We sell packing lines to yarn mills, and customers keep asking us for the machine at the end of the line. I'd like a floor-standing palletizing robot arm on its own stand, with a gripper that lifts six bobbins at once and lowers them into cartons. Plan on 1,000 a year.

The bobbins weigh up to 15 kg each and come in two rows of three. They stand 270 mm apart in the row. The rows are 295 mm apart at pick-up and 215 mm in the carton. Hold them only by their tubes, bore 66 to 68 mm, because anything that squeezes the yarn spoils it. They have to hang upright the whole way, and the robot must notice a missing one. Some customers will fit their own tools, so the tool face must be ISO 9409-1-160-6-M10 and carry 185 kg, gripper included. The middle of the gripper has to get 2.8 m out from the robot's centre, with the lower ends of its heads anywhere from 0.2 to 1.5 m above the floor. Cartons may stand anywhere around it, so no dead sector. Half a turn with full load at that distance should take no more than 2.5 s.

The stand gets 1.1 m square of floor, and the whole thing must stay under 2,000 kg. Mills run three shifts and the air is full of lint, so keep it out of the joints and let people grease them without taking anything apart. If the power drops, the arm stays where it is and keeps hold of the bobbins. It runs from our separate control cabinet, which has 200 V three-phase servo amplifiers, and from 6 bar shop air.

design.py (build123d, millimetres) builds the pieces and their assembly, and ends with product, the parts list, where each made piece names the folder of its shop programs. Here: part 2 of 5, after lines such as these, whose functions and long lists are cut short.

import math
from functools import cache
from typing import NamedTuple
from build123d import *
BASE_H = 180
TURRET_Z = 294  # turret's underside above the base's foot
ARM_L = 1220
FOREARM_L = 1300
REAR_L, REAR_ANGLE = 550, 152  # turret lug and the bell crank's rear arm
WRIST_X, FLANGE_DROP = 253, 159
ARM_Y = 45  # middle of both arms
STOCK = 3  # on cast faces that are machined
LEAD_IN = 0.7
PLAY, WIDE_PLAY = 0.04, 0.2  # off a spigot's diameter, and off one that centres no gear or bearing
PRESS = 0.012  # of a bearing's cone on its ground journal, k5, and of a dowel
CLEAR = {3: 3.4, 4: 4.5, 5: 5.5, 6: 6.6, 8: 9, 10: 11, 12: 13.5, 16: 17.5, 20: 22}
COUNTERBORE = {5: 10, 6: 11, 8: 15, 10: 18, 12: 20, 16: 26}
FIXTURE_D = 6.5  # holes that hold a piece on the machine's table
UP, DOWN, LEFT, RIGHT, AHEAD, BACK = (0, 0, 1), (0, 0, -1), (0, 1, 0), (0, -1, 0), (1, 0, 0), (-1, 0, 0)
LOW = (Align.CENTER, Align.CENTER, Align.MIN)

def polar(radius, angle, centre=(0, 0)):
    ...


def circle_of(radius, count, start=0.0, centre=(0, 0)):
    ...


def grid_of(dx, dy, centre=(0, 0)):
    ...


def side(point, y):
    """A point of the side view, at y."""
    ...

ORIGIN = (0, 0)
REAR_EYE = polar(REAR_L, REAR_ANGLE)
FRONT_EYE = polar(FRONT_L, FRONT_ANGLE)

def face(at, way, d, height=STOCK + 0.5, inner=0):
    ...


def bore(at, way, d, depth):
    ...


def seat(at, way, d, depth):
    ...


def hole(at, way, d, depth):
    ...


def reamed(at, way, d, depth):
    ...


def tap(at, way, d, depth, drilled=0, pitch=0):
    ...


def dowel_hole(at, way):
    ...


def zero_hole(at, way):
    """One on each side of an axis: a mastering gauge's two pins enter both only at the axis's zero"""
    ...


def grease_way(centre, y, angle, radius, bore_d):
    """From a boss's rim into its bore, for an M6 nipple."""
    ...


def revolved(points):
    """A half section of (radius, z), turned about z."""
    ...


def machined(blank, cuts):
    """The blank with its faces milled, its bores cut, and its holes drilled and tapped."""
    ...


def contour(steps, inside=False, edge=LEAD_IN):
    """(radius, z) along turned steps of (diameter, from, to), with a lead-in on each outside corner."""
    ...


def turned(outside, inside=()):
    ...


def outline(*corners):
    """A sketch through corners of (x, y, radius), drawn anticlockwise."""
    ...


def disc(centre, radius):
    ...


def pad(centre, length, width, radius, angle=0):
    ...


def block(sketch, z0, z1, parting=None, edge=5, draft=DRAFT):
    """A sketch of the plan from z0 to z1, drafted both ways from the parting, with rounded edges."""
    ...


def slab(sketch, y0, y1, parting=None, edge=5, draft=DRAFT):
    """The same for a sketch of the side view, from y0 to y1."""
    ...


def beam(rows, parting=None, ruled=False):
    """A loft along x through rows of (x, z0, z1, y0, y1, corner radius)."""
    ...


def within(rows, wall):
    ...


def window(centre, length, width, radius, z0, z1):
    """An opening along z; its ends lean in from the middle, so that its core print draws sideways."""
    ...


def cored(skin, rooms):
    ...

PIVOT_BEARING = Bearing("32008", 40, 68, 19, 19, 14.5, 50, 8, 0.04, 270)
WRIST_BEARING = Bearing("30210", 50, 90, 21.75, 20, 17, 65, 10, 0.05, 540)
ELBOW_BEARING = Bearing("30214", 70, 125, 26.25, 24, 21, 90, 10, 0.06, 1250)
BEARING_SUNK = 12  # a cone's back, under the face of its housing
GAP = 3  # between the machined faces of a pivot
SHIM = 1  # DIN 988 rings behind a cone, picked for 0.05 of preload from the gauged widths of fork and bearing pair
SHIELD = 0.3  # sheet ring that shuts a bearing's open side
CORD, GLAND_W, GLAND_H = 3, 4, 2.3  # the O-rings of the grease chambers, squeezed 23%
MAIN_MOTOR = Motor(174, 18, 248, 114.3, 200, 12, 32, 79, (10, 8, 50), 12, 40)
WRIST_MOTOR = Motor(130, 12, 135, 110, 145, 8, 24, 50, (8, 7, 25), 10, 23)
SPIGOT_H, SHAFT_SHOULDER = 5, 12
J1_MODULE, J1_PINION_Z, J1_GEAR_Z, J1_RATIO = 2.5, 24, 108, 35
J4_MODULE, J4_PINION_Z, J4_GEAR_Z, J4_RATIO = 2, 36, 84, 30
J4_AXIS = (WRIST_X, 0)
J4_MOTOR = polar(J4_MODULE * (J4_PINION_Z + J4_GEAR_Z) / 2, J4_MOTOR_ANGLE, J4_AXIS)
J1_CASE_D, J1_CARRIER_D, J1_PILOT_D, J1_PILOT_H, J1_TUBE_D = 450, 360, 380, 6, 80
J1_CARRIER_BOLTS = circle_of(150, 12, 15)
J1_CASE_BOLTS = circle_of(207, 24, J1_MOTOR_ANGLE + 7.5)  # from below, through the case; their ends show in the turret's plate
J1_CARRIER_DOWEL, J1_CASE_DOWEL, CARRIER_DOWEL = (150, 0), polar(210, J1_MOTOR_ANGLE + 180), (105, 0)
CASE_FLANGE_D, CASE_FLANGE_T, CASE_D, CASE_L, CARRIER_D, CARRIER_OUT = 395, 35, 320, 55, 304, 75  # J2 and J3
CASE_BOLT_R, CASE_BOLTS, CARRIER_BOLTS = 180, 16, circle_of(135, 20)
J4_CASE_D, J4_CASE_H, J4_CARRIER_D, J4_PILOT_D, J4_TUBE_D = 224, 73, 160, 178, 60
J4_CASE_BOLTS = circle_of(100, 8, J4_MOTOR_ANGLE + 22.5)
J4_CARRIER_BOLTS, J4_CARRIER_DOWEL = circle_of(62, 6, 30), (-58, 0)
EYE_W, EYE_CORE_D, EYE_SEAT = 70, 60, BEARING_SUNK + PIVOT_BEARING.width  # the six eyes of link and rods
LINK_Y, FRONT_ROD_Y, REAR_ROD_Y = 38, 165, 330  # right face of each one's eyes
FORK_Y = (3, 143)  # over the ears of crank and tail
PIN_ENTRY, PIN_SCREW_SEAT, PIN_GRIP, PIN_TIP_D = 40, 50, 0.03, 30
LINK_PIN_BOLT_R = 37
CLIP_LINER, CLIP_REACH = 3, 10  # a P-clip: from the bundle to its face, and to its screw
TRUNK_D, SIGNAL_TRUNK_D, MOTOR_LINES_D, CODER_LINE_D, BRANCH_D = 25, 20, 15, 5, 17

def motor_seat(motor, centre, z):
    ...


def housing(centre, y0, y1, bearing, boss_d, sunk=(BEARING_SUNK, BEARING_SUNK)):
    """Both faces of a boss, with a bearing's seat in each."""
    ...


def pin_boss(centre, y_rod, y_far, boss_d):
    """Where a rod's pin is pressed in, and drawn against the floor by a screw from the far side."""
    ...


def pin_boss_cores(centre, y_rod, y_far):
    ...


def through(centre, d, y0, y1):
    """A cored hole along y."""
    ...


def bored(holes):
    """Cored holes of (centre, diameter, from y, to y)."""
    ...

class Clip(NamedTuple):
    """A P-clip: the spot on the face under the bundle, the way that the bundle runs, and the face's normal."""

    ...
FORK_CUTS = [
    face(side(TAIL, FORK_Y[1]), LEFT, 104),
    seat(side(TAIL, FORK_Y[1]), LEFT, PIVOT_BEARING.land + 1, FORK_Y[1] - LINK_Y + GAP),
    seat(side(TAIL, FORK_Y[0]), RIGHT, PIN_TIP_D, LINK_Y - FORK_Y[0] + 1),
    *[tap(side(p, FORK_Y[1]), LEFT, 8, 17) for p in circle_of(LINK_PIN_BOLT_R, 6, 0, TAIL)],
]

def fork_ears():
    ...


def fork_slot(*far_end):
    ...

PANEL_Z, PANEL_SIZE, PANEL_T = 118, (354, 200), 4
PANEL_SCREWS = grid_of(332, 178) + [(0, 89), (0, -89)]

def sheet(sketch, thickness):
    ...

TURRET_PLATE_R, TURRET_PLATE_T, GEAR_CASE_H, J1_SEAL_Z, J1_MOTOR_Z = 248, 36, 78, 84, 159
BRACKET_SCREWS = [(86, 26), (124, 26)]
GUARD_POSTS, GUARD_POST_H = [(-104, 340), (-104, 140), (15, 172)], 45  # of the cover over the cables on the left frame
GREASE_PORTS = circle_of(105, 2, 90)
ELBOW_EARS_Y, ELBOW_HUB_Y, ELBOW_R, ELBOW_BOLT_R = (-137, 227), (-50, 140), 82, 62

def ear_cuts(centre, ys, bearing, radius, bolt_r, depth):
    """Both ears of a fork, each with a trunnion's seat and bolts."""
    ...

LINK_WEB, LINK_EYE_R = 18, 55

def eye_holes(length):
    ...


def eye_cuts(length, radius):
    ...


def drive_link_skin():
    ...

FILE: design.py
LINK_GREASE = [grease_way((x, 0), 0, angle, LINK_EYE_R, EYE_CORE_D) for x, angle in ((0, 180), (ARM_L, 0))]  # between the bearings
LINK_CUTS = [*eye_cuts(ARM_L, LINK_EYE_R), *LINK_GREASE, *[hole((x, LINK_WEB / 2, 62), LEFT, FIXTURE_D, LINK_WEB + 2) for x in (130, ARM_L - 130)]]


def make_drive_link():
    return machined(cored(drive_link_skin(), bored(eye_holes(ARM_L))), LINK_CUTS)


# ---------------------------------------------------------------- levelling rods
ROD_EYE_R, ROD_W, REAR_ROD_H, FRONT_ROD_H = 48, 56, 48, 40
ROD_FLUTE, ROD_RIB_X = 7, 150  # the right flank is recessed, but for a rib near each eye
ROD_CLIPS = [Clip((x, ROD_W / 2, -9), AHEAD, LEFT) for x in (270, 610, 950)]
COVER_X, COVER_W, COVER_H, COVER_T, COVER_BEND, COVER_POST_H = (255, 965), 54, 36, 1.5, 2, 25  # over the cables on the rear rod
COVER_POSTS = [(x, 12) for x in (305, 645, 915)]
# Grease goes in under an eye's end cover, through both bearings, and out at the seal
ROD_GREASE_Y = EYE_W / 2 - BEARING_SUNK
REAR_ROD_GREASE = [grease_way((x, 0), ROD_GREASE_Y, angle, ROD_EYE_R - 0.5, PIVOT_BEARING.od) for x, angle in ((0, 60), (ARM_L, 120))]
FRONT_ROD_GREASE = [grease_way((x, 0), y, angle, ROD_EYE_R - 0.5, PIVOT_BEARING.od) for x, y, angle in ((0, -ROD_GREASE_Y, 60), (FOREARM_L, ROD_GREASE_Y, 120))]


def rod_skin(length, height):
    spans = [(ROD_EYE_R + 14, ROD_RIB_X - 12), (ROD_RIB_X + 12, length - ROD_RIB_X - 12), (length - ROD_RIB_X + 12, length - ROD_EYE_R - 14)]
    with BuildPart() as rod:
        add(slab(pad((length / 2, 0), length, height, 12), -ROD_W / 2, ROD_W / 2, edge=6))
        for x0, x1 in spans:
            add(slab(pad(((x0 + x1) / 2, 0), x1 - x0, height - 16, 9), -ROD_W / 2 - 1, ROD_FLUTE - ROD_W / 2, -ROD_W, edge=4, draft=5), mode=Mode.SUBTRACT)
        for x in (0, length):
            add(slab(disc((x, 0), ROD_EYE_R), -EYE_W / 2 - STOCK, EYE_W / 2 + STOCK, edge=4))
    return rod.part


def rod_cuts(length):
    return [*eye_cuts(length, ROD_EYE_R), *[hole((x, ROD_W / 2, 0), LEFT, FIXTURE_D, ROD_W + 2) for x in (95, length - 95)]]


REAR_ROD_CUTS = [*rod_cuts(ARM_L), *REAR_ROD_GREASE, *[clip.tapped() for clip in ROD_CLIPS], *[tap(side(p, ROD_W / 2), LEFT, 5, 12) for p in COVER_POSTS]]
FRONT_ROD_CUTS = rod_cuts(FOREARM_L) + FRONT_ROD_GREASE


def make_rear_rod():
    return machined(cored(rod_skin(ARM_L, REAR_ROD_H), bored(eye_holes(ARM_L))), REAR_ROD_CUTS)


def make_front_rod():
    return machined(cored(rod_skin(FOREARM_L, FRONT_ROD_H), bored(eye_holes(FOREARM_L))), FRONT_ROD_CUTS)


def make_cable_cover():
    """A channel, bent from sheet, with its web on z = 0."""
    with BuildPart() as cover:
        with BuildSketch(Plane.YZ.offset(COVER_X[0])):
            with Locations((0, COVER_H)):
                RectangleRounded(COVER_W, 2 * COVER_H, COVER_BEND + COVER_T)
                RectangleRounded(COVER_W - 2 * COVER_T, 2 * (COVER_H - COVER_T), COVER_BEND, mode=Mode.SUBTRACT)
            Rectangle(COVER_W, COVER_H, align=(Align.CENTER, Align.MIN), mode=Mode.INTERSECT)
        extrude(amount=COVER_X[1] - COVER_X[0])
        with Locations(*COVER_POSTS):
            Hole(CLEAR[5] / 2)
    return cover.part


# ---------------------------------------------------------------- forearm
FOREARM_WALL = 13
NOSE, NOSE_R, NOSE_Y = (FOREARM_L, 0), 74, (-25, 115)
FOREARM_ROWS = [
    (-569, -26, 86, 5, 140, 8), (-440, 28, 166, 4, 139, 10), (-370, 34, 206, -8, 138, 14), (-245, 24, 262, -44, 137, 18),
    (-100, 8, 294, -47, 137, 20), (60, 14, 300, -47, 137, 20), (150, 62, 299, -47, 137, 20), (220, 104, 294, -47, 137, 20),
    (320, 106, 277, -46, 136, 20), (480, 68, 230, -42, 132, 20), (800, -6, 142, -33, 123, 20), (1060, -60, 76, -25, 115, 20),
    (1190, -73, 65, -22, 112, 16), (FOREARM_L, -70, 68, -22, 112, 10),
]
TOP_WINDOWS = [(-322, 180, 290), (428, 200, 295), (723, 120, 215)]  # along the forearm, from z, to z
LOW_WINDOWS = [(500, 15, 110), (740, -40, 55), (1010, -95, -5)]
FOREARM_CLIPS = [Clip((520, ARM_Y - 9, 192), AHEAD, DOWN), Clip((1010, ARM_Y - 9, 58), AHEAD, DOWN)]
SIDE_PAD, SIDE_PAD_Y = (10, 192), -51  # for the user's equipment
SIDE_PAD_SCREWS = grid_of(166, 134, SIDE_PAD)
HOSE_BOSSES = [(-422, 173, 31), (5, 296, 1), (215, 291, -6), (575, 201, -15), (880, 118, -15), (1175, 63, 0)]  # x, z, slope
# Between each seal and its bearing: the grease passes the rollers and leaves under the shield's lip
FOREARM_GREASE = [grease_way(centre, y, angle, radius, bearing.od)
                  for centre, (right, left), angle, radius, bearing in ((ORIGIN, ELBOW_HUB_Y, -50, 88, ELBOW_BEARING), (NOSE, NOSE_Y, 60, 72.7, WRIST_BEARING))
                  for y in (right + 14, left - 14)]


@cache
def forearm_skin():
    with BuildPart() as forearm:
        add(fork_ears())
        add(slab(outline((-170, 40, 10), (-20, -125, 88), (175, 100, 10)), -42, 132, ARM_Y, edge=6))
        add(slab(disc(ORIGIN, 90), ELBOW_HUB_Y[0] - STOCK, ELBOW_HUB_Y[1] + STOCK, ARM_Y, edge=0))
        add(slab(disc(NOSE, NOSE_R), NOSE_Y[0] - STOCK, NOSE_Y[1] + STOCK, ARM_Y, edge=0))
        add(slab(pad(SIDE_PAD, 196, 160, 14), SIDE_PAD_Y, -38, -38, edge=2, draft=10))
        add(slab(outline((-368, 45, 6), (-362, 4, 6), (-300, 4, 20), (-230, 36, 6)), 2, 120, ARM_Y, edge=3))  # meets the rear buffers
        for x, z, angle in HOSE_BOSSES:
            add(slab(pad((x, z), 36, 22, 6, angle), ARM_Y - 52, ARM_Y + 52, ARM_Y, edge=3))
        add(beam(FOREARM_ROWS, ARM_Y))
    return forearm.part


def forearm_rooms():
    with BuildPart() as inside:
        add(beam(within(FOREARM_ROWS[1:-1], FOREARM_WALL), ARM_Y))
        for y0, y1 in ((-60, ELBOW_HUB_Y[0] + 46), (ELBOW_HUB_Y[1] - 46, 150)):  # the bearings' bosses
            add(through(ORIGIN, 170, y0, y1), mode=Mode.SUBTRACT)
        for clip in FOREARM_CLIPS:
            add(block(pad((clip.on[0], ARM_Y), 30, 56, 8), clip.on[2], clip.on[2] + 40, edge=0, draft=0), mode=Mode.SUBTRACT)
    return [
        inside.part,
        fork_slot((-460, 190, 10)),
        slab(outline((-110, 70, 10), (-15, -98, 68), (150, 110, 10)), ELBOW_HUB_Y[0] + 48, ELBOW_HUB_Y[1] - 48, ARM_Y),
        slab(outline((1150, -48, 10), (1420, -48, 10), (1420, 120, 10), (1215, 120, 10), (1205, 42, 10), (1150, 42, 10)),
             NOSE_Y[0] + 42, NOSE_Y[1] - 42, ARM_Y),  # the cables' way out
        *[window((x, ARM_Y), 100, 62, 24, z0, z1) for x, z0, z1 in TOP_WINDOWS + LOW_WINDOWS],
    ]


FOREARM_CORED = [(ORIGIN, 113, ELBOW_HUB_Y[0] - STOCK, ELBOW_HUB_Y[1] + STOCK), (NOSE, 80, NOSE_Y[0] - STOCK, NOSE_Y[1] + STOCK)]
FOREARM_CUTS = [
    *housing(ORIGIN, *ELBOW_HUB_Y, ELBOW_BEARING, 178, sunk=2 * [BEARING_SUNK + SHIELD]),
    *housing(NOSE, *NOSE_Y, WRIST_BEARING, 2 * NOSE_R, sunk=2 * [BEARING_SUNK + SHIELD]),
    *FORK_CUTS,
    *FOREARM_GREASE,
    *[tap(side(polar(11, slope + 90, (x, z)), ARM_Y + y), side(polar(1, slope + 90), 0), 8, 10, 12) for x, z, slope in HOSE_BOSSES for y in (-36, 36)],
    *[clip.tapped() for clip in FOREARM_CLIPS],
    *[tap(side(p, SIDE_PAD_Y), RIGHT, 10, 20) for p in SIDE_PAD_SCREWS],
    *[hole(side(p, y), way, FIXTURE_D, 24) for p, ys in (((-330, 130), (-26, 141)), ((215, 200), (-50, 140)), ((1120, 0), (-27, 117)))
      for y, way in zip(ys, (RIGHT, LEFT))],
]


def make_forearm():
    return machined(cored(forearm_skin(), forearm_rooms() + bored(FOREARM_CORED)), FOREARM_CUTS)


# ---------------------------------------------------------------- bell crank
BELL_HUB_R, BELL_HUB_Y, BELL_Y, BELL_PARTING = 104, (248, 345), (252, 300), 276
BELL_FRONT_Y, BELL_REAR_Y = (FRONT_ROD_Y + EYE_W + GAP, 315), (225, REAR_ROD_Y - GAP)
BELL_OUTLINE = [(478, 320, 8), (0, 92, 330), (-466, 302, 8), (-518, 222, 8), (0, -172, 125), (530, 238, 8)]
BELL_POCKET = [(440, 280, 10), (125, 130, 14), (150, -22, 14), (462, 216, 10)]
BELL_BOX = [(70, -88, 66, 256, 404, 12), (240, -58, 60, 256, 404, 12), (300, -44, 58, 256, 404, 12), (450, -4, 50, 256, 304, 12)]
REAR_ARM = Rot(0, -REAR_ANGLE, 0) * Rot(180, 0, 0)  # x along the rear arm, z to its upper side, y mirrored
BELL_CLIP = Clip(side(polar(270, REAR_ANGLE - 1), BELL_BOX[1][4]), side(polar(1, REAR_ANGLE), 0), LEFT)
BELL_GREASE = grease_way(ORIGIN, 310, -90, BELL_HUB_R - 0.8, 113)  # between the bearings
HOOD_H, HOOD_FLANGE, HOOD_WALL = 108, 10, 7
HOOD_SCREWS = [polar(90, angle) for angle in (90, 180, 270)]


def rear_box(rows):
    return REAR_ARM * beam([(x, z0, z1, -y1, -y0, r) for x, z0, z1, y0, y1, r in rows], -BELL_PARTING, ruled=True)


@cache
def bell_crank_skin():
    with BuildPart() as bell:
        add(rear_box(BELL_BOX))
        add(slab(disc(ORIGIN, BELL_HUB_R + 24), BELL_Y[1] - 6, 430, 430, edge=0), mode=Mode.SUBTRACT)  # room for the hood
        add(slab(outline(*BELL_OUTLINE), *BELL_Y, edge=6))
        add(slab(outline(*BELL_POCKET), BELL_PARTING + 2, BELL_Y[1] + 2, BELL_Y[1] + 2, edge=6, draft=4), mode=Mode.SUBTRACT)
        add(slab(disc(ORIGIN, BELL_HUB_R), BELL_HUB_Y[0] - STOCK, BELL_HUB_Y[1] + STOCK, BELL_PARTING, edge=0))
        add(slab(disc(FRONT_EYE, 53), BELL_FRONT_Y[0] - STOCK, BELL_FRONT_Y[1], BELL_PARTING))
        add(slab(disc(REAR_EYE, 55), BELL_REAR_Y[0], BELL_REAR_Y[1] + STOCK, BELL_PARTING))
    return bell.part


def bell_crank_rooms():
    return [rear_box([(143, -61, 50, 215, 386, 8), (240, -45, 47, 215, 386, 8), (295, -32, 45, 215, 386, 8), (420, 2, 39, 215, 306, 8)])]


BELL_CORED = [(ORIGIN, 113, BELL_HUB_Y[0] - STOCK, BELL_HUB_Y[1] + STOCK),
              *pin_boss_cores(FRONT_EYE, *BELL_FRONT_Y), *pin_boss_cores(REAR_EYE, *BELL_REAR_Y[::-1])]
BELL_CUTS = [
    *housing(ORIGIN, *BELL_HUB_Y, ELBOW_BEARING, 2 * BELL_HUB_R, sunk=(BEARING_SUNK, 0)),
    *pin_boss(FRONT_EYE, *BELL_FRONT_Y, 106),
    seat(side(FRONT_EYE, BELL_FRONT_Y[1]), LEFT, PIVOT_BEARING.od, PIVOT_BEARING.seal),
    *pin_boss(REAR_EYE, *BELL_REAR_Y[::-1], 110),
    *[tap(side(polar(90, REAR_ANGLE + angle), BELL_HUB_Y[1]), LEFT, 6, 13) for angle in (90, 180, 270)],
    BELL_CLIP.tapped(),
    BELL_GREASE,
    *[hole(side(p, BELL_Y[1]), LEFT, FIXTURE_D, 52) for p in ((380, 205), (-425, 185))],
]


def make_bell_crank():
    return machined(cored(bell_crank_skin(), bell_crank_rooms() + bored(BELL_CORED)), BELL_CUTS)


def hood_skin():
    with BuildPart() as hood:
        add(block(disc(ORIGIN, BELL_HUB_R - 2), -STOCK, HOOD_FLANGE, edge=2))
        add(block(pad((4, 0), 156, 150, 28), -STOCK, HOOD_H, edge=10, draft=7))
    return hood.part


def hood_rooms():
    return [block(pad((4, 0), 156 - 2 * HOOD_WALL, 150 - 2 * HOOD_WALL, 22), -25, HOOD_H - HOOD_WALL, -STOCK, edge=5, draft=7),
            block(pad((85, 0), 90, 44, 10), -24, HOOD_H - 14, -STOCK, edge=6)]  # the cables' way in


HOOD_CUTS = [face((0, 0, 0), DOWN, 2 * BELL_HUB_R), *[hole((*p, HOOD_FLANGE), UP, 7, HOOD_FLANGE + 5) for p in HOOD_SCREWS]]


def make_hood():
    return machined(cored(hood_skin(), hood_rooms()), HOOD_CUTS)


# ---------------------------------------------------------------- wrist housing
WRIST_EARS_Y, WRIST_EAR_R, WRIST_BOLT_R = (-112, 202), 70, 51
WRIST_FLOOR, WRIST_DECK, J4_MOTOR_Z, J4_PINION_ROOM = -65, 3, 15, 80
HORN_Y = (98, FRONT_ROD_Y - GAP)
WRIST_PLAN = [(10, -106, 6), (150, -106, 20), (170, -186, 16), (300, -186, 16), (305, -118, 20), (385, -50, 70), (385, 164, 24),
              (130, 196, 60), (10, 196, 6)]
HORN_LEG = [(0, -17, 17, -20, 158, 8), (130, -16, 16, 30, 158, 8), (315, -15, 15, 112, 158, 8)]
WRIST_CLIP = Clip((135, ARM_Y, WRIST_DECK), AHEAD, UP)
AT_HORN_LEG = Pos(358, 0, -30) * Rot(0, -59, 0)
WRIST_GREASE = tap((*polar(70, 190, J4_AXIS), WRIST_DECK), UP, 10, 11, 18, 1)  # the outlet, above the gears
WRIST_BRACKET_SCREWS = [(218, 78), (302, 78)]
WRIST_FOOT, WRIST_SPOT = (371, 55), (92, -80, WRIST_DECK - 1)  # it stands on the foot and both ears to be milled


@cache
def wrist_housing_skin():
    with BuildPart() as wrist:
        add(block(outline(*WRIST_PLAN), WRIST_FLOOR + 2, WRIST_DECK, -30, edge=4))
        add(block(disc(J4_AXIS, J4_CASE_D / 2 + 3), WRIST_FLOOR - STOCK, WRIST_FLOOR + 10, 0, edge=0))
        add(block(pad(J4_MOTOR, 130, 130, 12), -10, J4_MOTOR_Z + STOCK, edge=0))
        add(slab(disc(ORIGIN, WRIST_EAR_R), WRIST_EARS_Y[0] - STOCK, WRIST_EARS_Y[1] + STOCK, edge=0, draft=0))
        add(block(disc(WRIST_FOOT, 8), -WRIST_EAR_R, WRIST_FLOOR + 6, 0, edge=0))
        add(slab(disc(FRONT_EYE, 58), HORN_Y[0], HORN_Y[1] + STOCK))
        add(slab(outline((20, 8, 5), (400, 226, 25), (470, 185, 8), (520, 270, 5), (472, 322, 5), (10, 42, 5)), 121, 159, edge=4))  # stay
        add(AT_HORN_LEG * beam(HORN_LEG, ruled=True))
    return wrist.part


def wrist_housing_rooms():
    with BuildPart() as tray:
        add(block(outline((108, -88, 8), (150, -88, 8), (138, 0, 60), (165, 85, 30), (200, 108, 8), (108, 108, 8)), -48, 20, 20))
        add(block(pad((WRIST_CLIP.on[0] + 15, ARM_Y - 8), 60, 56, 6), -60, 30, edge=0), mode=Mode.SUBTRACT)
    return [
        slab(pad((0, 20), 186, 260, 12), NOSE_Y[0] - 4, NOSE_Y[1] + 4, draft=0),  # the fork
        tray.part,
        AT_HORN_LEG * window((125, 92), 100, 52, 20, -25, 25),
        block(disc(J4_AXIS, J4_PILOT_D / 2 - STOCK), -80, -15, edge=0, draft=0),
        block(disc(J4_AXIS, J4_TUBE_D / 2 + 4), -30, 30, edge=0, draft=0),
        block(disc(J4_MOTOR, J4_PINION_ROOM / 2 - STOCK), -56, 30, edge=0, draft=0),
        block(disc(J4_MOTOR, 50), -32, 30, 30, edge=6, draft=0),
        block(outline((112, 125, 8), (320, 112, 20), (366, 70, 8), (366, 148, 10), (112, 178, 8)), -80, -16),
    ]


WRIST_CORED = [(ORIGIN, WRIST_BEARING.land - 2 * STOCK, WRIST_EARS_Y[0] - STOCK, WRIST_EARS_Y[1] + STOCK), *pin_boss_cores(FRONT_EYE, *HORN_Y[::-1])]
WRIST_CUTS = [
    face((*J4_AXIS, WRIST_FLOOR), DOWN, J4_CASE_D + 8),
    seat((*J4_AXIS, WRIST_FLOOR), DOWN, J4_PILOT_D, 53),
    *[tap((WRIST_X + x, y, WRIST_FLOOR), DOWN, 10, 21) for x, y in J4_CASE_BOLTS],
    face((*J4_MOTOR, J4_MOTOR_Z), UP, 176),
    face(WRIST_SPOT, UP, 24),
    *motor_seat(WRIST_MOTOR, J4_MOTOR, J4_MOTOR_Z),
    bore((*J4_MOTOR, -32), UP, J4_PINION_ROOM, 9),
    seat((*J4_AXIS, WRIST_DECK), UP, 80, 9),
    *ear_cuts(ORIGIN, WRIST_EARS_Y, WRIST_BEARING, WRIST_EAR_R, WRIST_BOLT_R, 85),
    *pin_boss(FRONT_EYE, *HORN_Y[::-1], 116),
    WRIST_CLIP.tapped(),
    WRIST_GREASE,
    *[tap(side(p, HORN_Y[0]), RIGHT, 6, 12) for p in circle_of(40, 8, 22.5, FRONT_EYE)],
    zero_hole((384.6, 0, -46), AHEAD),
    *[tap((*p, WRIST_DECK), UP, 6, 9, 10.5) for p in WRIST_BRACKET_SCREWS],
    *[hole((*p, WRIST_DECK), UP, FIXTURE_D, 70) for p in ((122, -70), (122, -30), (122, 92), (170, 98), (290, 166))],
    *[hole(side(p, 159), LEFT, FIXTURE_D, 41) for p in ((170, 116), (390, 246))],
]


def make_wrist_housing():
    return machined(cored(wrist_housing_skin(), wrist_housing_rooms() + bored(WRIST_CORED)), WRIST_CUTS)


# ---------------------------------------------------------------- turned pieces of the pivots
class Round(NamedTuple):
    """A turned piece: steps of (diameter, from z, to z) outside and inside, and what is drilled afterwards."""

    outside: list
    inside: list = []
    cuts: list = []

    def solid(self):
        return machined(turned(self.outside, self.inside), self.cuts)


def bolt_holes(points, z, way, size, length, sunk=0):
    """Clearance holes, counterbored if the heads are sunk."""
    heads = [bore((*p, z), way, COUNTERBORE[size], sunk) for p in points if sunk]
    return heads + [hole((*p, z), way, CLEAR[size], length + 1) for p in points]


TRUNNION_FLANGE, TRUNNION_SUNK, ELBOW_BORE, CAP_T, CAP_EAR_R = 18, 11, 44, 2, 12
TRUNNION_LAND = ELBOW_HUB_Y[0] - ELBOW_EARS_Y[0] + BEARING_SUNK - SHIM
BELL_JOURNAL = (BELL_HUB_Y[0] - ELBOW_EARS_Y[1] + BEARING_SUNK, BELL_HUB_Y[1] - ELBOW_EARS_Y[1])
LOCKNUT_D, LOCKNUT_H, LOCKNUT_PITCH = 92, 12, 2  # KM14, sets the bell crank's bearings
RELIEF = (67, BELL_JOURNAL[1] - 6, BELL_JOURNAL[1] - 2)
SPACER_L = GAP + BEARING_SUNK - SHIM
EYE_STACK = GAP + EYE_W - BEARING_SUNK  # from a boss's face to the back of the far cone


def trunnion(bearing, flange_r, bolt_r, bore_d, journal=()):
    """z = 0 lies on the ear, and the flange outside it. Studs draw it into its cone, and three jacking screws draw it out."""
    tip = -TRUNNION_LAND - SHIM - bearing.cone - 1
    steps = [(bearing.bore + PRESS, tip, -TRUNNION_LAND), (bearing.land - PLAY, -TRUNNION_LAND, 0), (2 * flange_r, 0, TRUNNION_FLANGE), *journal]
    cuts = bolt_holes(circle_of(bolt_r, 6), TRUNNION_FLANGE, UP, 10, TRUNNION_FLANGE, TRUNNION_SUNK)
    cuts += [tap((*p, TRUNNION_FLANGE), UP, 10, TRUNNION_FLANGE + 3) for p in circle_of(bolt_r, 3, 30)]
    if not journal:
        cuts += [tap((*p, TRUNNION_FLANGE), UP, 5, 10) for p in circle_of(bolt_r, 3, 90)]
    return Round(steps, [(bore_d, tip, steps[-1][2])], cuts)


ELBOW_TRUNNION = trunnion(ELBOW_BEARING, ELBOW_R - 2, ELBOW_BOLT_R, ELBOW_BORE)
BELL_TRUNNION = trunnion(ELBOW_BEARING, ELBOW_R - 2, ELBOW_BOLT_R, ELBOW_BORE, [
    (ELBOW_BEARING.land, TRUNNION_FLANGE, BELL_JOURNAL[0]), (ELBOW_BEARING.bore + PRESS, BELL_JOURNAL[0], RELIEF[2] - 1),
    (ELBOW_BEARING.bore, RELIEF[2] - 1, BELL_JOURNAL[1] + LOCKNUT_H + 2)])
WRIST_TRUNNION = trunnion(WRIST_BEARING, WRIST_EAR_R - 1, WRIST_BOLT_R, 25)
LINK_PAD_Z = LINK_Y - GAP - FORK_Y[1]
LINK_PIN = Round([(PIN_TIP_D - PLAY, FORK_Y[0] - FORK_Y[1], LINK_PAD_Z + 0.5), (PIVOT_BEARING.bore + PRESS, LINK_PAD_Z + 0.5, LINK_PAD_Z + EYE_STACK),
                  (PIVOT_BEARING.land, LINK_PAD_Z + EYE_STACK, -30), (PIVOT_BEARING.land + 1 - PLAY, -30, 0), (96, 0, 10)],
                 [], [*bolt_holes(circle_of(LINK_PIN_BOLT_R, 6), 10, UP, 8, 10),
                      *[tap((*p, 10), UP, 8, 13) for p in circle_of(LINK_PIN_BOLT_R, 2, 30)],  # for jacking screws
                      *[hole((*p, FORK_Y[0] - FORK_Y[1]), DOWN, 5, 8) for p in circle_of(9, 2)]])
ROD_PIN = Round([(PIVOT_BEARING.bore + PRESS, -PIN_ENTRY, EYE_STACK), (PIVOT_BEARING.land, EYE_STACK, EYE_STACK + 7)],
                [], [tap((0, 0, -PIN_ENTRY), DOWN, 16, 28)])
PIVOT_SPACER = Round([(PIVOT_BEARING.land, 0, SPACER_L)], [(PIVOT_BEARING.bore + 0.1, 0, SPACER_L)])
# Between the two cones of a link's eye, so that the force of pressing the pin passes to the fork's right ear through solid steel.
# It is ground to the pair's gauged gap, less the preload. A drift lines it up, and grease holds it until the pin is in
CONE_GAP = EYE_W - 2 * EYE_SEAT
CONE_SPACER = Round([(48, 0, CONE_GAP)], [(PIVOT_BEARING.bore + 0.1, 0, CONE_GAP)])


def make_elbow_trunnion():
    return ELBOW_TRUNNION.solid()


def make_bell_trunnion():
    d, z0, z1 = RELIEF
    with BuildPart() as shaft:
        add(BELL_TRUNNION.solid())
        add(revolved([(d / 2, z0), (d, z0), (d, z1), (d / 2, z1)]), mode=Mode.SUBTRACT)
    return shaft.part


def make_wrist_trunnion():
    return WRIST_TRUNNION.solid()


def make_link_pin():
    return LINK_PIN.solid()


def make_rod_pin():
    return ROD_PIN.solid()


def make_pivot_spacer():
    return PIVOT_SPACER.solid()


def make_cone_spacer():
    return CONE_SPACER.solid()

def cap_flat(radius, bolt_r, ears=0):
    with BuildSketch() as cap:
        Circle(radius)
        if ears:
            with Locations(*circle_of(radius - ears / 2, 3, 90)):
                Circle(ears)
        with Locations(*circle_of(bolt_r, 3, 90)):
            Circle(CLEAR[5] / 2, mode=Mode.SUBTRACT)
    return cap.sketch


def make_elbow_cap():
    return sheet(cap_flat(ELBOW_R, ELBOW_BOLT_R, CAP_EAR_R), CAP_T)


def make_wrist_cap():
    return sheet(cap_flat(WRIST_EAR_R, WRIST_BOLT_R), CAP_T)


# ---------------------------------------------------------------- spur stages, cable tubes and tool flange
def gear_holes(bolts, width, size, fixture_r):
    return bolt_holes(bolts, width, UP, size, width, size + 1) + [hole((*p, width), UP, FIXTURE_D, width + 1) for p in circle_of(fixture_r, 3, 30)]


# Both of J1's gears are case-hardened: their flanks bear 1500 MPa without end, and see 690 at rated torque and 1070 at peak, dynamic load included.
# J4's wheel is hobbed last, in tempered steel: it bears 700 MPa, and sees 400 and 650.
# Hardened flanks stay as hobbed, for want of a gear grinder, and J1's have more play for the quench
J1_BACKLASH, J4_BACKLASH = 0.11, 0.07  # off each tooth
J1_WASHER_T, J4_WASHER_T = 6, 4
J1_GEAR_SEAT, J1_GEAR_W, J1_PINION_L, J1_GEAR_BOLTS = 26, 30, 123, circle_of(56, 6)
J4_GEAR_SEAT, J4_GEAR_W, J4_PINION_L, J4_GEAR_BOLTS = -38, 20, 42, circle_of(43, 6)
J1_CARRIER_Z = BASE_H - J1_PILOT_H - TURRET_Z  # in the turret
TOOL_FLANGE_T = 18
FLANGE_SPIGOT_D, FLANGE_SPIGOT_H, J4_TUBE_FLANGE = 80, 8, 10  # the spigot enters the carrier, and the tube stands on it
TUBE_PIN, TUBE_PIN_D, TUBE_PIN_L = (33, 0), 5, 10  # turns the tube, and with it the rotary union
J4_CARRIER_Z = TOOL_FLANGE_T - FLANGE_DROP  # in the wrist
TOOL_BOLTS, TOOL_DOWEL, TOOL_PILOT = circle_of(80, 6), polar(80, 30), 100  # ISO 9409-1-160-6-M10
J1_PINION = Round([(J1_MODULE * (J1_PINION_Z + 2), 0, J1_GEAR_W + 4), (50, J1_GEAR_W + 4, J1_PINION_L)], [(MAIN_MOTOR.shaft, 0, J1_PINION_L)])
J4_PINION = Round([(J4_MODULE * (J4_PINION_Z + 2), 0, J4_GEAR_W + 2), (42, J4_GEAR_W + 2, J4_PINION_L)], [(WRIST_MOTOR.shaft, 0, J4_PINION_L)])
J1_WASHER = Round([(48, -J1_WASHER_T, 0), (MAIN_MOTOR.shaft - 0.1, 0, 8)], [(CLEAR[12], -J1_WASHER_T, 8)])
J4_WASHER = Round([(40, -J4_WASHER_T, 0), (WRIST_MOTOR.shaft - 0.1, 0, 3.5)], [(CLEAR[10], -J4_WASHER_T, 3.5)])
J1_GEAR = Round([(J1_MODULE * (J1_GEAR_Z + 2), 0, J1_GEAR_W)], [(92, 0, J1_GEAR_W)], gear_holes(J1_GEAR_BOLTS, J1_GEAR_W, 8, 95))
J4_GEAR = Round([(J4_MODULE * (J4_GEAR_Z + 2), 0, J4_GEAR_W)], [(70, 0, J4_GEAR_W)], gear_holes(J4_GEAR_BOLTS, J4_GEAR_W, 6, 65))
J1_TUBE_L, J4_TUBE_L, TUBE_FLANGE = J1_SEAL_Z + 4 - J1_CARRIER_Z, WRIST_DECK + 22 - J4_CARRIER_Z, 6
J1_TUBE = Round([(110 - PLAY, 0, TUBE_FLANGE), (J1_TUBE_D, TUBE_FLANGE, J1_TUBE_L)], [(J1_TUBE_D - 8, 0, J1_TUBE_L)])
J4_TUBE_SEAT, SPIGOT_TOP = FLANGE_SPIGOT_H + J4_TUBE_FLANGE, TOOL_FLANGE_T + FLANGE_SPIGOT_H
J4_TUBE = Round([(FLANGE_SPIGOT_D - PLAY, FLANGE_SPIGOT_H, J4_TUBE_SEAT), (J4_TUBE_D, J4_TUBE_SEAT, J4_TUBE_L)], [(J4_TUBE_D - 8, FLANGE_SPIGOT_H, J4_TUBE_L)],
                [hole((*TUBE_PIN, FLANGE_SPIGOT_H), DOWN, TUBE_PIN_D + 0.2, TUBE_PIN_L / 2 + 0.5)])
TOOL_FLANGE = Round([(200, 0, TOOL_FLANGE_T), (FLANGE_SPIGOT_D - PLAY, TOOL_FLANGE_T, SPIGOT_TOP)], [(TOOL_PILOT, 0, 8), (J4_TUBE_D - 8, 8, SPIGOT_TOP)],
                    [*bolt_holes(J4_CARRIER_BOLTS, 0, DOWN, 10, TOOL_FLANGE_T, 11), reamed((*TOOL_DOWEL, 0), DOWN, 10, 12),
                     dowel_hole((*J4_CARRIER_DOWEL, TOOL_FLANGE_T), UP), reamed((*TUBE_PIN, SPIGOT_TOP), UP, TUBE_PIN_D, TUBE_PIN_L / 2 + 1),
                     *[tap((*p, 0), DOWN, 10, TOOL_FLANGE_T + 5) for p in TOOL_BOLTS], zero_hole((100, 0, TOOL_FLANGE_T / 2), AHEAD)])


def gear_outline(module, teeth, backlash):
    """Involute teeth of 20 degrees, the first on +x."""
    pitch_r = module * teeth / 2
    base_r, root_r, tip_r = pitch_r * math.cos(math.radians(20)), pitch_r - 1.25 * module, pitch_r + module + 0.1

    def unrolled(radius):
        angle = math.acos(min(base_r / radius, 1))
        return math.tan(angle) - angle

    def flank(radius, tooth, way):
        half = (math.pi * module / 2 - backlash) / (2 * pitch_r) + unrolled(pitch_r) - unrolled(radius)
        return polar(radius, 360 * tooth / teeth + way * math.degrees(half))

    start = max(base_r, root_r + 0.25 * module)
    edges = []
    for k in range(teeth):
        for way in (-1, 1):
            edges.append(Edge.make_line(flank(root_r, k, way), flank(start, k, way)))
            edges.append(Edge.make_three_point_arc(*(flank(r, k, way) for r in (start, pitch_r, tip_r))))
        edges.append(Edge.make_line(flank(tip_r, k, -1), flank(tip_r, k, 1)))
        edges.append(Edge.make_line(flank(root_r, k, 1), flank(root_r, k + 1, -1)))
    return Face(Wire(edges))


def keyway_top(motor):
    return motor.shaft / 2 + 3.3  # DIN 6885


def gear(blank, module, teeth, backlash, motor=None):
    with BuildPart() as wheel:
        add(blank.solid())
        extrude(gear_outline(module, teeth, backlash), amount=blank.outside[-1][2], dir=UP, mode=Mode.INTERSECT)
        if motor:
            Box(keyway_top(motor), motor.key[0], blank.outside[-1][2], align=(Align.MIN, Align.CENTER, Align.MIN), mode=Mode.SUBTRACT)
    return wheel.part


def make_j1_pinion():
    return gear(J1_PINION, J1_MODULE, J1_PINION_Z, J1_BACKLASH, MAIN_MOTOR)


def make_j4_pinion():
    return gear(J4_PINION, J4_MODULE, J4_PINION_Z, J4_BACKLASH, WRIST_MOTOR)


def make_j1_pinion_washer():
    return J1_WASHER.solid()


def make_j4_pinion_washer():
    return J4_WASHER.solid()


def make_j1_centre_gear():
    return gear(J1_GEAR, J1_MODULE, J1_GEAR_Z, J1_BACKLASH)


def make_j4_centre_gear():
    return gear(J4_GEAR, J4_MODULE, J4_GEAR_Z, J4_BACKLASH)


def make_j1_cable_tube():
    return J1_TUBE.solid()


def make_j4_cable_tube():
    return J4_TUBE.solid()


def make_tool_flange():
    return TOOL_FLANGE.solid()


# ---------------------------------------------------------------- brackets, connector panel and board
BRACKET_T, BRACKET_FOOT = 3, 36
# Both trunks rise along J1's axis to the top of a mast, so that they twist over a long straight length; one screw holds both clips
MAST_Y, MAST_T, MAST_Z = -1, 5, 340
TRUNK_CLIP = Clip((0, MAST_Y, MAST_Z), UP, RIGHT, TRUNK_D)
SIGNAL_CLIP = Clip(((TRUNK_D - SIGNAL_TRUNK_D) / 2, MAST_Y + MAST_T, MAST_Z), DOWN, LEFT, SIGNAL_TRUNK_D)
MAST_H, GUARD_X = MAST_Z - GEAR_CASE_H, -124
TOOL_LINES_D = 13
TOOL_CLIP = Clip((WRIST_X, 96, 85), UP, RIGHT, TOOL_LINES_D)
UNION_Z, UNION_ARM = J4_CARRIER_Z + J4_TUBE_L, (22, TOOL_CLIP.on[1], 40)  # the rotary union on J4's tube, and the end of its torque arm
SOCKETS, SOCKET_CUTOUT, SOCKET_HOLES = [(46, -8), (-7, -8), (-60, -8)], (36, 86), (32, 103)  # heavy-duty size 16 B
BATTERY_AT, BATTERY_W, BATTERY_HOLES = (112, 20), 76, (64, 90)
AIR_INLET, EARTH_STUD = (128, -56), (84, -58)
BOARD_AT, BOARD_SIZE, BOARD_HOLES, BOARD_T, STANDOFF_H = (-116, 0), (70, 120), (60, 110), 1.6, 8


class Bracket(NamedTuple):
    """Bent from sheet: the foot lies on z = 0 toward +y, and the upright's back on y = 0."""

    span: tuple
    upright: list  # corners of (x, z, radius), from the span's far end round to its near end
    screws: list
    holes: list  # in the upright
    thickness: float = BRACKET_T
    bend: float = 4  # inner radius


TRUNK_BRACKET = Bracket((74, 136), [(136, 40, 20), (78, MAST_H + 12, 10), (-10, MAST_H + 12, 5), (-10, MAST_H - 10, 5), (14, MAST_H - 10, 10),
                                    (44, MAST_H - 50, 20), (74, 40, 20)],
                        [(x, y - MAST_Y) for x, y in BRACKET_SCREWS], [(TRUNK_D / 2 + CLIP_REACH, MAST_H)], MAST_T, 6)
# The cover on the left frame: its x is the turret's z, and its foot is the flange that shuts its rear edge
TURRET_COVER = Bracket((115, 368), [(368, 104, 8), (186, 104, 20), (186, 254, 8), (62, 254, 8), (62, 60, 10), (115, 16, 6)],
                       [], [(z, x - GUARD_X) for x, z in GUARD_POSTS], 2, 3)
WRIST_BRACKET = Bracket((-62, 48), [(48, 142, 30), (-62, 142, 10)], [(WRIST_X - x, TOOL_CLIP.on[1] + BRACKET_T - y) for x, y in WRIST_BRACKET_SCREWS],
                        [(-TOOL_LINES_D / 2 - CLIP_REACH, TOOL_CLIP.on[2] - WRIST_DECK), (-UNION_ARM[0], UNION_Z + UNION_ARM[2] - WRIST_DECK)])


def upright_sketch(size):
    heel = size.bend + size.thickness
    with BuildSketch() as upright:
        with BuildLine():
            FilletPolyline((size.span[1], heel), *[c[:2] for c in size.upright], (size.span[0], heel), radius=[c[2] for c in size.upright])
            Line((size.span[0], heel), (size.span[1], heel))
        make_face()
        with Locations(*size.holes):
            Circle(CLEAR[6] / 2, mode=Mode.SUBTRACT)
    return upright.sketch


def bracket(size):
    heel, (x0, x1) = size.bend + size.thickness, size.span
    with BuildPart() as bent:
        with BuildSketch(Plane.YZ.offset(x0)):
            with Locations((heel, heel)):
                Circle(heel)
                Circle(size.bend, mode=Mode.SUBTRACT)
            Rectangle(heel, heel, align=Align.MIN, mode=Mode.INTERSECT)
            with Locations((heel, 0)):
                Rectangle(BRACKET_FOOT - heel, size.thickness, align=Align.MIN)
        extrude(amount=x1 - x0)
        extrude(Plane.XZ * upright_sketch(size), amount=size.thickness, dir=LEFT)
        for screw in size.screws:
            with Locations(screw):
                Cylinder(CLEAR[6] / 2, size.thickness, align=LOW, mode=Mode.SUBTRACT)
    return bent.part


def make_trunk_bracket():
    return bracket(TRUNK_BRACKET)


def make_turret_cover():
    return bracket(TURRET_COVER)


def make_wrist_bracket():
    return bracket(WRIST_BRACKET)


SOCKET_SCREWS = [p for centre in SOCKETS for p in grid_of(*SOCKET_HOLES, centre)] + grid_of(*BATTERY_HOLES, BATTERY_AT)
PANEL_CUTS = [tap((*p, PANEL_T), UP, d, PANEL_T + 2) for d, points in ((4, SOCKET_SCREWS), (3, grid_of(*BOARD_HOLES, BOARD_AT))) for p in points]


def panel_flat():
    with BuildSketch() as panel:
        RectangleRounded(*PANEL_SIZE, 8)
        with Locations(*PANEL_SCREWS, EARTH_STUD):
            Circle(CLEAR[6] / 2, mode=Mode.SUBTRACT)
        with Locations(*SOCKETS):
            RectangleRounded(*SOCKET_CUTOUT, 2, mode=Mode.SUBTRACT)
        with Locations(BATTERY_AT):
            RectangleRounded(BATTERY_W, BATTERY_W, 4, mode=Mode.SUBTRACT)
        with Locations(AIR_INLET):
            Circle(8.2, mode=Mode.SUBTRACT)
    return panel.sketch


def make_connector_panel():
    return machined(sheet(panel_flat(), PANEL_T), PANEL_CUTS)


def make_coder_board():
    with BuildPart() as board:
        Box(*BOARD_SIZE, BOARD_T, align=LOW)
        with Locations(*grid_of(*BOARD_HOLES)):
            Hole(1.6)
    return board.part


# ---------------------------------------------------------------- gripper: z = 0 is the tool flange's face
# Each head's cylinder draws its nose up, and the rubber ring swells in the bobbin's 66 mm tube; one row slides to the carton's pitch
ADAPTER_H, FRAME_X, FRAME_W, FRAME_T, CHEEK_H, CHEEK_T = 85, (-220, 275), 400, 20, 105, 8
FRAME_Z = -ADAPTER_H - FRAME_T
ROW_X, ROW_TRAVEL, HEAD_Y, RISER_Y = (-18, 197), 80, (-270, 0, 270), (-150, 150)  # the sliding row, the fixed row
BEAM_W, BEAM_H, BEAM_T, BEAM_L, BEAM_Z = 160, 60, 6, 760, -282
GUIDE_X, GUIDE_L, GUIDE_H, GUIDE_HOLES, CARRIAGE_HOLES = -58, 220, 36, (-90, -30, 30, 90), grid_of(35, 35)  # profile rail 25
RISER_SIZE, RISER_BOLTS, RISER_SUNK = (70, 60), [(-22, 0), (22, 0)], 81
FIXED_RISER_H = FRAME_Z - BEAM_Z - BEAM_T
SLIDING_RISER_H = FIXED_RISER_H - GUIDE_H
SHIFT_Z, SHIFT_HOLES, SHIFT_BODY = 91, grid_of(38, 38), (54.5, 125)  # the row's cylinder, above the risers' feet
HEAD_HOLES, HEAD_BODY, GRIP_STROKE, ROD_OUT = grid_of(56.5, 56.5), (75.5, 55), 6, 14  # ISO 21287, 63 mm
STUD_D, STUD_PITCH, STUD_L = 12, 1.25, 22
SLEEVE_L, SLEEVE_FLANGE, NECK_D, DRAW_ROD_D, RING_D, RING_H, COLLAR_Z = 203, 26, 60, 20, 63, 32, 99
DRAW_ROD_L = SLEEVE_L + RING_H - ROD_OUT
ADAPTER_BOLTS, ADAPTER_DOWELS, GROMMET_D = circle_of(49, 6, 30), circle_of(49, 2), 40
HEAVY_WASHER = {6: (6.4, 17, 3), 10: (10.5, 25, 4)}  # DIN 7349; they spread a screw's full preload on the aluminium, at 90 and 120 MPa
TOMMY_Z, TOMMY_D = 62, 6.5  # a 6 mm bar through sleeve and draw rod holds the rod while its threads are tightened or undone
VALVE_X, VALVE_SIZE, VALVE_HOLES = 135, (90, 190, 60), grid_of(60, 210)
CHEEK_SCREWS = (-190, -70, 50, 150, 250)
LOOP_CLIPS = [Clip((-195, 60, -ADAPTER_H), BACK, UP), Clip((ROW_X[0] - 60, 95, BEAM_Z), AHEAD, DOWN)]

ADAPTER = Round([(125, -ADAPTER_H, -18), (190, -18, 0), (TOOL_PILOT - PLAY, 0, 5)], [(70, -ADAPTER_H, 5)],
                [*bolt_holes(TOOL_BOLTS, 0, UP, 10, 18), reamed((*TOOL_DOWEL, 0), UP, 10, 11), *[tap((*p, -ADAPTER_H), DOWN, 10, 24) for p in ADAPTER_BOLTS],
                 *[dowel_hole((*p, -ADAPTER_H), DOWN) for p in ADAPTER_DOWELS]])
HEAD_SLEEVE = Round([(150, 0, SLEEVE_FLANGE), (NECK_D - WIDE_PLAY, SLEEVE_FLANGE, SLEEVE_L)], [(DRAW_ROD_D + 0.2, 0, SLEEVE_L)],
                    [*[tap((*p, 0), DOWN, 6, 14) for p in HEAD_HOLES], hole((NECK_D / 2, 0, TOMMY_Z), AHEAD, TOMMY_D + 1.5, NECK_D + 1)])
HEAD_COLLAR = Round([(160, 0, 36), (92, 36, 58)], [(NECK_D, 0, 58)], [tap((46, 0, 47), AHEAD, 8, 19)])
TOMMY_HOLE = hole((DRAW_ROD_D / 2, 0, TOMMY_Z - ROD_OUT), AHEAD, TOMMY_D, DRAW_ROD_D + 1)
DRAW_ROD = Round([(DRAW_ROD_D, 0, DRAW_ROD_L)], [], [tap((0, 0, 0), DOWN, STUD_D, STUD_L + 3, pitch=STUD_PITCH), tap((0, 0, DRAW_ROD_L), UP, 10, 20),
                                                     TOMMY_HOLE])
NOSE_H, NOSE_WEB = 30, 14
NOSE_OUTSIDE = [(RING_D / 2 - LEAD_IN, 0), (RING_D / 2, LEAD_IN), (RING_D / 2, 14), (22, NOSE_H)]
NOSE_INSIDE = [(CLEAR[10], 0, NOSE_WEB), (20, NOSE_WEB, NOSE_H)]
FRAME_CUTS = [
    *bolt_holes(ADAPTER_BOLTS + [(ROW_X[1] + x, y) for y in RISER_Y for x, _ in RISER_BOLTS], FRAME_T, UP, 10, FRAME_T),
    *[dowel_hole((*p, FRAME_T), UP) for p in ADAPTER_DOWELS],
    *[tap((GUIDE_X + x, y, 0), DOWN, 6, 14) for y in RISER_Y for x in GUIDE_HOLES],
    *[tap((VALVE_X + x, y, FRAME_T), UP, 6, 14) for x, y in VALVE_HOLES],
    *[tap((x, s * FRAME_W / 2, FRAME_T / 2), (0, s, 0), 8, 19) for s in (-1, 1) for x in CHEEK_SCREWS],
    LOOP_CLIPS[0]._replace(on=(*LOOP_CLIPS[0].on[:2], FRAME_T)).tapped(),
]
BEAM_CUTS = [
    *bolt_holes([(x, y + head) for head in HEAD_Y for x, y in HEAD_HOLES], 0, DOWN, 6, BEAM_T),
    *bolt_holes([(x, y) for y in RISER_Y for x, _ in RISER_BOLTS], 0, DOWN, 10, BEAM_T),
    LOOP_CLIPS[1]._replace(on=(LOOP_CLIPS[1].on[0] - ROW_X[0], LOOP_CLIPS[1].on[1], 0)).tapped(),
]
RISER_FOOT = [tap((*p, 0), DOWN, 10, 24) for p in RISER_BOLTS]
FIXED_RISER_CUTS = [*RISER_FOOT, *[tap((*p, FIXED_RISER_H), UP, 10, 24) for p in RISER_BOLTS],
                    *[hole((RISER_SIZE[0] / 2, y, SHIFT_Z + z), AHEAD, CLEAR[6], RISER_SIZE[0] + 1) for y, z in SHIFT_HOLES]]
SLIDING_RISER_CUTS = [*RISER_FOOT, *[bore((*p, 0), DOWN, COUNTERBORE[6], RISER_SUNK) for p in CARRIAGE_HOLES],
                      *bolt_holes(CARRIAGE_HOLES, SLIDING_RISER_H, UP, 6, SLIDING_RISER_H - RISER_SUNK),
                      hole((RISER_SIZE[0] / 2, 0, SHIFT_Z), AHEAD, CLEAR[8], RISER_SIZE[0] + 1)]


def make_gripper_adapter():
    return ADAPTER.solid()


def frame_flat():
    with BuildSketch() as plate:
        with Locations((sum(FRAME_X) / 2, 0)):
            RectangleRounded(FRAME_X[1] - FRAME_X[0], FRAME_W, 4)
        Circle(GROMMET_D / 2, mode=Mode.SUBTRACT)
        with Locations((VALVE_X, 0)):
            RectangleRounded(64, 110, 15, mode=Mode.SUBTRACT)
        with Locations((-125, -20)):
            RectangleRounded(80, 160, 15, mode=Mode.SUBTRACT)
    return plate.sketch


def make_gripper_plate():
    return machined(sheet(frame_flat(), FRAME_T), FRAME_CUTS)


def cheek_flat():
    x0, x1 = FRAME_X
    with BuildSketch() as cheek:
        add(outline((x0, 0, 4), (x0, -CHEEK_H, 6), (5, -CHEEK_H, 6), (15, -68, 10), (175, -68, 10), (185, -CHEEK_H, 6), (x1, -CHEEK_H, 6), (x1, 0, 4)))
        with Locations(*[(x, -FRAME_T / 2) for x in CHEEK_SCREWS]):
            Circle(CLEAR[8] / 2, mode=Mode.SUBTRACT)
        with Locations((-155, -58), (-55, -58)):
            SlotOverall(64, 34, mode=Mode.SUBTRACT)
    return cheek.sketch


def make_gripper_cheek():
    return sheet(cheek_flat(), CHEEK_T)


def make_row_beam():
    with BuildPart() as channel:
        Box(BEAM_W, BEAM_L, BEAM_H, align=LOW)
        with Locations((0, 0, BEAM_T)):
            Box(BEAM_W - 2 * BEAM_T, BEAM_L, BEAM_H, align=LOW, mode=Mode.SUBTRACT)
    return machined(channel.part, BEAM_CUTS)


def riser(height, cuts):
    with BuildPart() as bar:
        Box(*RISER_SIZE, height, align=LOW)
    return machined(bar.part, cuts)


def make_fixed_riser():
    return riser(FIXED_RISER_H, FIXED_RISER_CUTS)


def make_sliding_riser():
    return riser(SLIDING_RISER_H, SLIDING_RISER_CUTS)


def make_head_sleeve():
    return HEAD_SLEEVE.solid()


def make_head_collar():
    return HEAD_COLLAR.solid()


def make_draw_rod():
    return DRAW_ROD.solid()


def make_head_nose():
    return revolved(NOSE_OUTSIDE + contour(NOSE_INSIDE, True)[::-1])


# ---------------------------------------------------------------- bought: reducers
def ring(outer, inner, z0, z1):
    return turned([(outer, z0, z1)], [(inner, z0, z1)])


def blind(points, z, way, d, depth):
    return [tap((*p, z), way, d, depth, depth + 1) for p in points]


def gland(z, way, bore_d):
    """The groove of an O-ring, in a face at z."""
    return face((0, 0, z - way[2] * GLAND_H), way, bore_d + CORD + GLAND_W, GLAND_H, inner=bore_d + CORD - GLAND_W)


J1_TOP = -J1_CARRIER_Z
J1_INPUT_TOP, J4_INPUT_TOP = J1_GEAR_SEAT - J1_CARRIER_Z, J4_GEAR_SEAT - J4_CARRIER_Z
J4_TOP = WRIST_FLOOR - J4_CARRIER_Z
CASE_FACE = CARRIER_OUT + CASE_FLANGE_T
CASE_END = CASE_FACE + CASE_L
INPUT_L, INPUT_WEB = 217, (MAIN_MOTOR.shaft_end + 3, MAIN_MOTOR.shaft_end + 16)
INPUT_WASHER_T = 1.5
J1_CASE_GLAND, J1_TUBE_GLAND, CARRIER_GLAND = gland(J1_TOP, UP, 385), gland(TUBE_FLANGE, DOWN, 94), gland(0, DOWN, 230)
J4_CASE_GLAND, J4_TUBE_GLAND = gland(J4_TOP, UP, 180), gland(J4_TUBE_SEAT, DOWN, 68)
# Each case's pin ring runs between the two flanges of its carrier; discs, cranks, bearings and the output seal are inside the unit
# J1 and J4 take their grease at the foot of the pin ring; it rises through the discs and the gears to the outlet
J1_INLET, J4_INLET = tap((0, -J1_CASE_D / 2, 48), RIGHT, 10, 11, 72, 1), tap((*polar(J4_CASE_D / 2, -10), 32), (*polar(1, -10), 0), 10, 11, 42, 1)
J1_BOLT_SUNK = 23
J1_CARRIER = Round([(J1_CARRIER_D - WIDE_PLAY, 0, 42), (300, 42, 84), (J1_CARRIER_D - PLAY, 84, 116)],
                   [(110, 0, TUBE_FLANGE), (84, TUBE_FLANGE, 70), (151, 70, 80), (131, 80, 116)],
                   [J1_TUBE_GLAND, *blind(J1_CARRIER_BOLTS, 0, DOWN, 16, 30), dowel_hole((*J1_CARRIER_DOWEL, 0), DOWN),
                    *[bore((*p, 116), UP, 20, 72) for p in circle_of(145, 3, 90)]])
J1_CASE = Round([(J1_CASE_D, 10, J1_TOP), (J1_PILOT_D - PLAY, J1_TOP, J1_TOP + J1_PILOT_H)],
                [(J1_CARRIER_D + 0.1, 10, 42.1), (312, 42.1, 54), (301, 54, 83.9), (J1_CARRIER_D + 0.1, 83.9, J1_TOP + J1_PILOT_H)],
                [J1_CASE_GLAND, J1_INLET, *bolt_holes(J1_CASE_BOLTS, 10, DOWN, 16, J1_TOP - 10, J1_BOLT_SUNK), dowel_hole((*J1_CASE_DOWEL, J1_TOP), UP)])
J1_INPUT = Round([(150.9, 70.1, 79.9), (130, 79.9, J1_INPUT_TOP), (92 - PLAY, J1_INPUT_TOP, J1_INPUT_TOP + 14)], [(84, 70.1, J1_INPUT_TOP + 14)],
                 blind(J1_GEAR_BOLTS, J1_INPUT_TOP, UP, 8, 16))
CARRIER = Round([(CARRIER_D - PLAY, 0, CARRIER_OUT - 2), (280, CARRIER_OUT - 2, 104), (240, 104, 136), (280, 136, CASE_END)], [(51, 0, CASE_END)],
                [CARRIER_GLAND, *blind(CARRIER_BOLTS, 0, DOWN, 16, 30), dowel_hole((*CARRIER_DOWEL, 0), DOWN),
                 *[hole((*p, 0), DOWN, 8, CASE_END + 1) for p in GREASE_PORTS]])
CASE = Round([(CASE_FLANGE_D, CARRIER_OUT, CASE_FACE), (CASE_D - WIDE_PLAY, CASE_FACE, CASE_END)],
             [(280.2, CARRIER_OUT, 104.1), (241, 104.1, 135.9), (280.2, 135.9, CASE_END)],
             bolt_holes(circle_of(CASE_BOLT_R, CASE_BOLTS), CARRIER_OUT, DOWN, 16, CASE_FLANGE_T, 17))
J4_CARRIER = Round([(J4_CARRIER_D - PLAY, 0, 26), (136, 26, 50), (J4_CARRIER_D - PLAY, 50, 74)],
                   [(FLANGE_SPIGOT_D, 0, J4_TUBE_SEAT), (64, J4_TUBE_SEAT, 50), (113, 50, 58), (101, 58, 74)],
                   [J4_TUBE_GLAND, *blind(J4_CARRIER_BOLTS, 0, DOWN, 10, 20), dowel_hole((*J4_CARRIER_DOWEL, 0), DOWN),
                    *[bore((*p, 74), UP, 12, 46) for p in circle_of(66, 3, 50)]])
J4_CASE = Round([(J4_CASE_D, J4_TOP - J4_CASE_H, J4_TOP), (J4_PILOT_D - PLAY, J4_TOP, J4_TOP + 5)],
                [(J4_CARRIER_D + 0.1, J4_TOP - J4_CASE_H, 26.1), (146, 26.1, 38), (137, 38, 49.9), (J4_CARRIER_D + 0.1, 49.9, J4_TOP + 5)],
                [J4_CASE_GLAND, J4_INLET, *bolt_holes(J4_CASE_BOLTS, J4_TOP - J4_CASE_H, DOWN, 10, J4_CASE_H, 11)])
J4_INPUT = Round([(112.9, 50.1, 57.9), (100, 57.9, J4_INPUT_TOP), (70 - PLAY, J4_INPUT_TOP, J4_INPUT_TOP + 10)], [(64, 50.1, J4_INPUT_TOP + 10)],
                 blind(J4_GEAR_BOLTS, J4_INPUT_TOP, UP, 6, 14))


def make_shoulder_case():
    """With the cover that shuts the first gear stage in."""
    cover = [(145, 0), (155, 0), (155, 4), (28, 4), (28, 30), (0, 30), (0, 28), (26, 28), (26, 1), (145, 1)]
    with BuildPart() as case:
        add(CASE.solid())
        with Locations((0, 0, CASE_END)):
            add(revolved(cover))
    return case.part


def make_input_gear():
    """Supplied with the shoulder reducer; z = 0 is the motor's flange."""
    top, web = -SHAFT_SHOULDER, (-INPUT_WEB[1], -INPUT_WEB[0])
    with BuildPart() as shank:
        add(turned([(50, -INPUT_L, top)], [(22, -INPUT_L, web[0]), (CLEAR[12], *web), (MAIN_MOTOR.shaft, web[1], top)]))
        with Locations((0, 0, web[1])):
            Box(keyway_top(MAIN_MOTOR), MAIN_MOTOR.key[0], INPUT_L, align=(Align.MIN, Align.CENTER, Align.MIN), mode=Mode.SUBTRACT)
    return shank.part


# ---------------------------------------------------------------- bought: servo motors, z = 0 on the flange, the shaft toward -z
CAP_H, SOCKET_OUT = 26, 20


def motor_sockets(motor):
    """Mouths of the power socket and the pulse coder's."""
    x = motor.square / 2 + SOCKET_OUT
    return (x, -14, motor.length - 40), (x - 8, 16, motor.length + CAP_H / 2)


def motor_stator(motor):
    half, end, journal = motor.square / 2, motor.length, motor.shaft / 2 + 4
    winding, brake = (motor.flange + 12, 0.7 * end), (0.76 * end, end - 6)
    with BuildPart() as stator:
        with BuildSketch():
            RectangleRounded(motor.square, motor.square, 14)
            with Locations(*circle_of(motor.bolt_circle / 2, 4, 45)):
                Circle(CLEAR[motor.bolt] / 2, mode=Mode.SUBTRACT)
        extrude(amount=motor.flange)
        for z0, z1, flat in ((motor.flange, winding[0] + 10, half - 1), (winding[0], winding[1], half - 3), (winding[1], end, half - 1)):
            with BuildSketch(Plane.XY.offset(z0)):
                RegularPolygon(flat, 8, major_radius=False, rotation=22.5)
            extrude(amount=z1 - z0)
        add(turned([(motor.spigot - PLAY, -SPIGOT_H, 2)]))
        add(revolved([(0, -SPIGOT_H), (journal + 0.03, -SPIGOT_H), (journal + 0.03, winding[0]), (0.55 * half, winding[0]), (0.55 * half, winding[1]),
                      (journal + 0.03, winding[1]), (journal + 0.03, brake[0]), (0.75 * half, brake[0]), (0.75 * half, brake[1]),
                      (journal + 0.03, brake[1]), (journal + 0.03, end), (0, end)]), mode=Mode.SUBTRACT)
        with Locations(Plane(motor_sockets(motor)[0], z_dir=BACK)):
            Cylinder(motor.socket / 2, SOCKET_OUT + 4, align=LOW)
    return stator.part


def key_seat(motor):
    return Plane((motor.shaft / 2 + 3 - motor.key[1], 0, -(SHAFT_SHOULDER + motor.shaft_end) / 2), x_dir=UP, z_dir=AHEAD)


def draw_thread(motor):
    return tap((0, 0, -motor.shaft_end), DOWN, motor.draw_bolt, 25, 26)
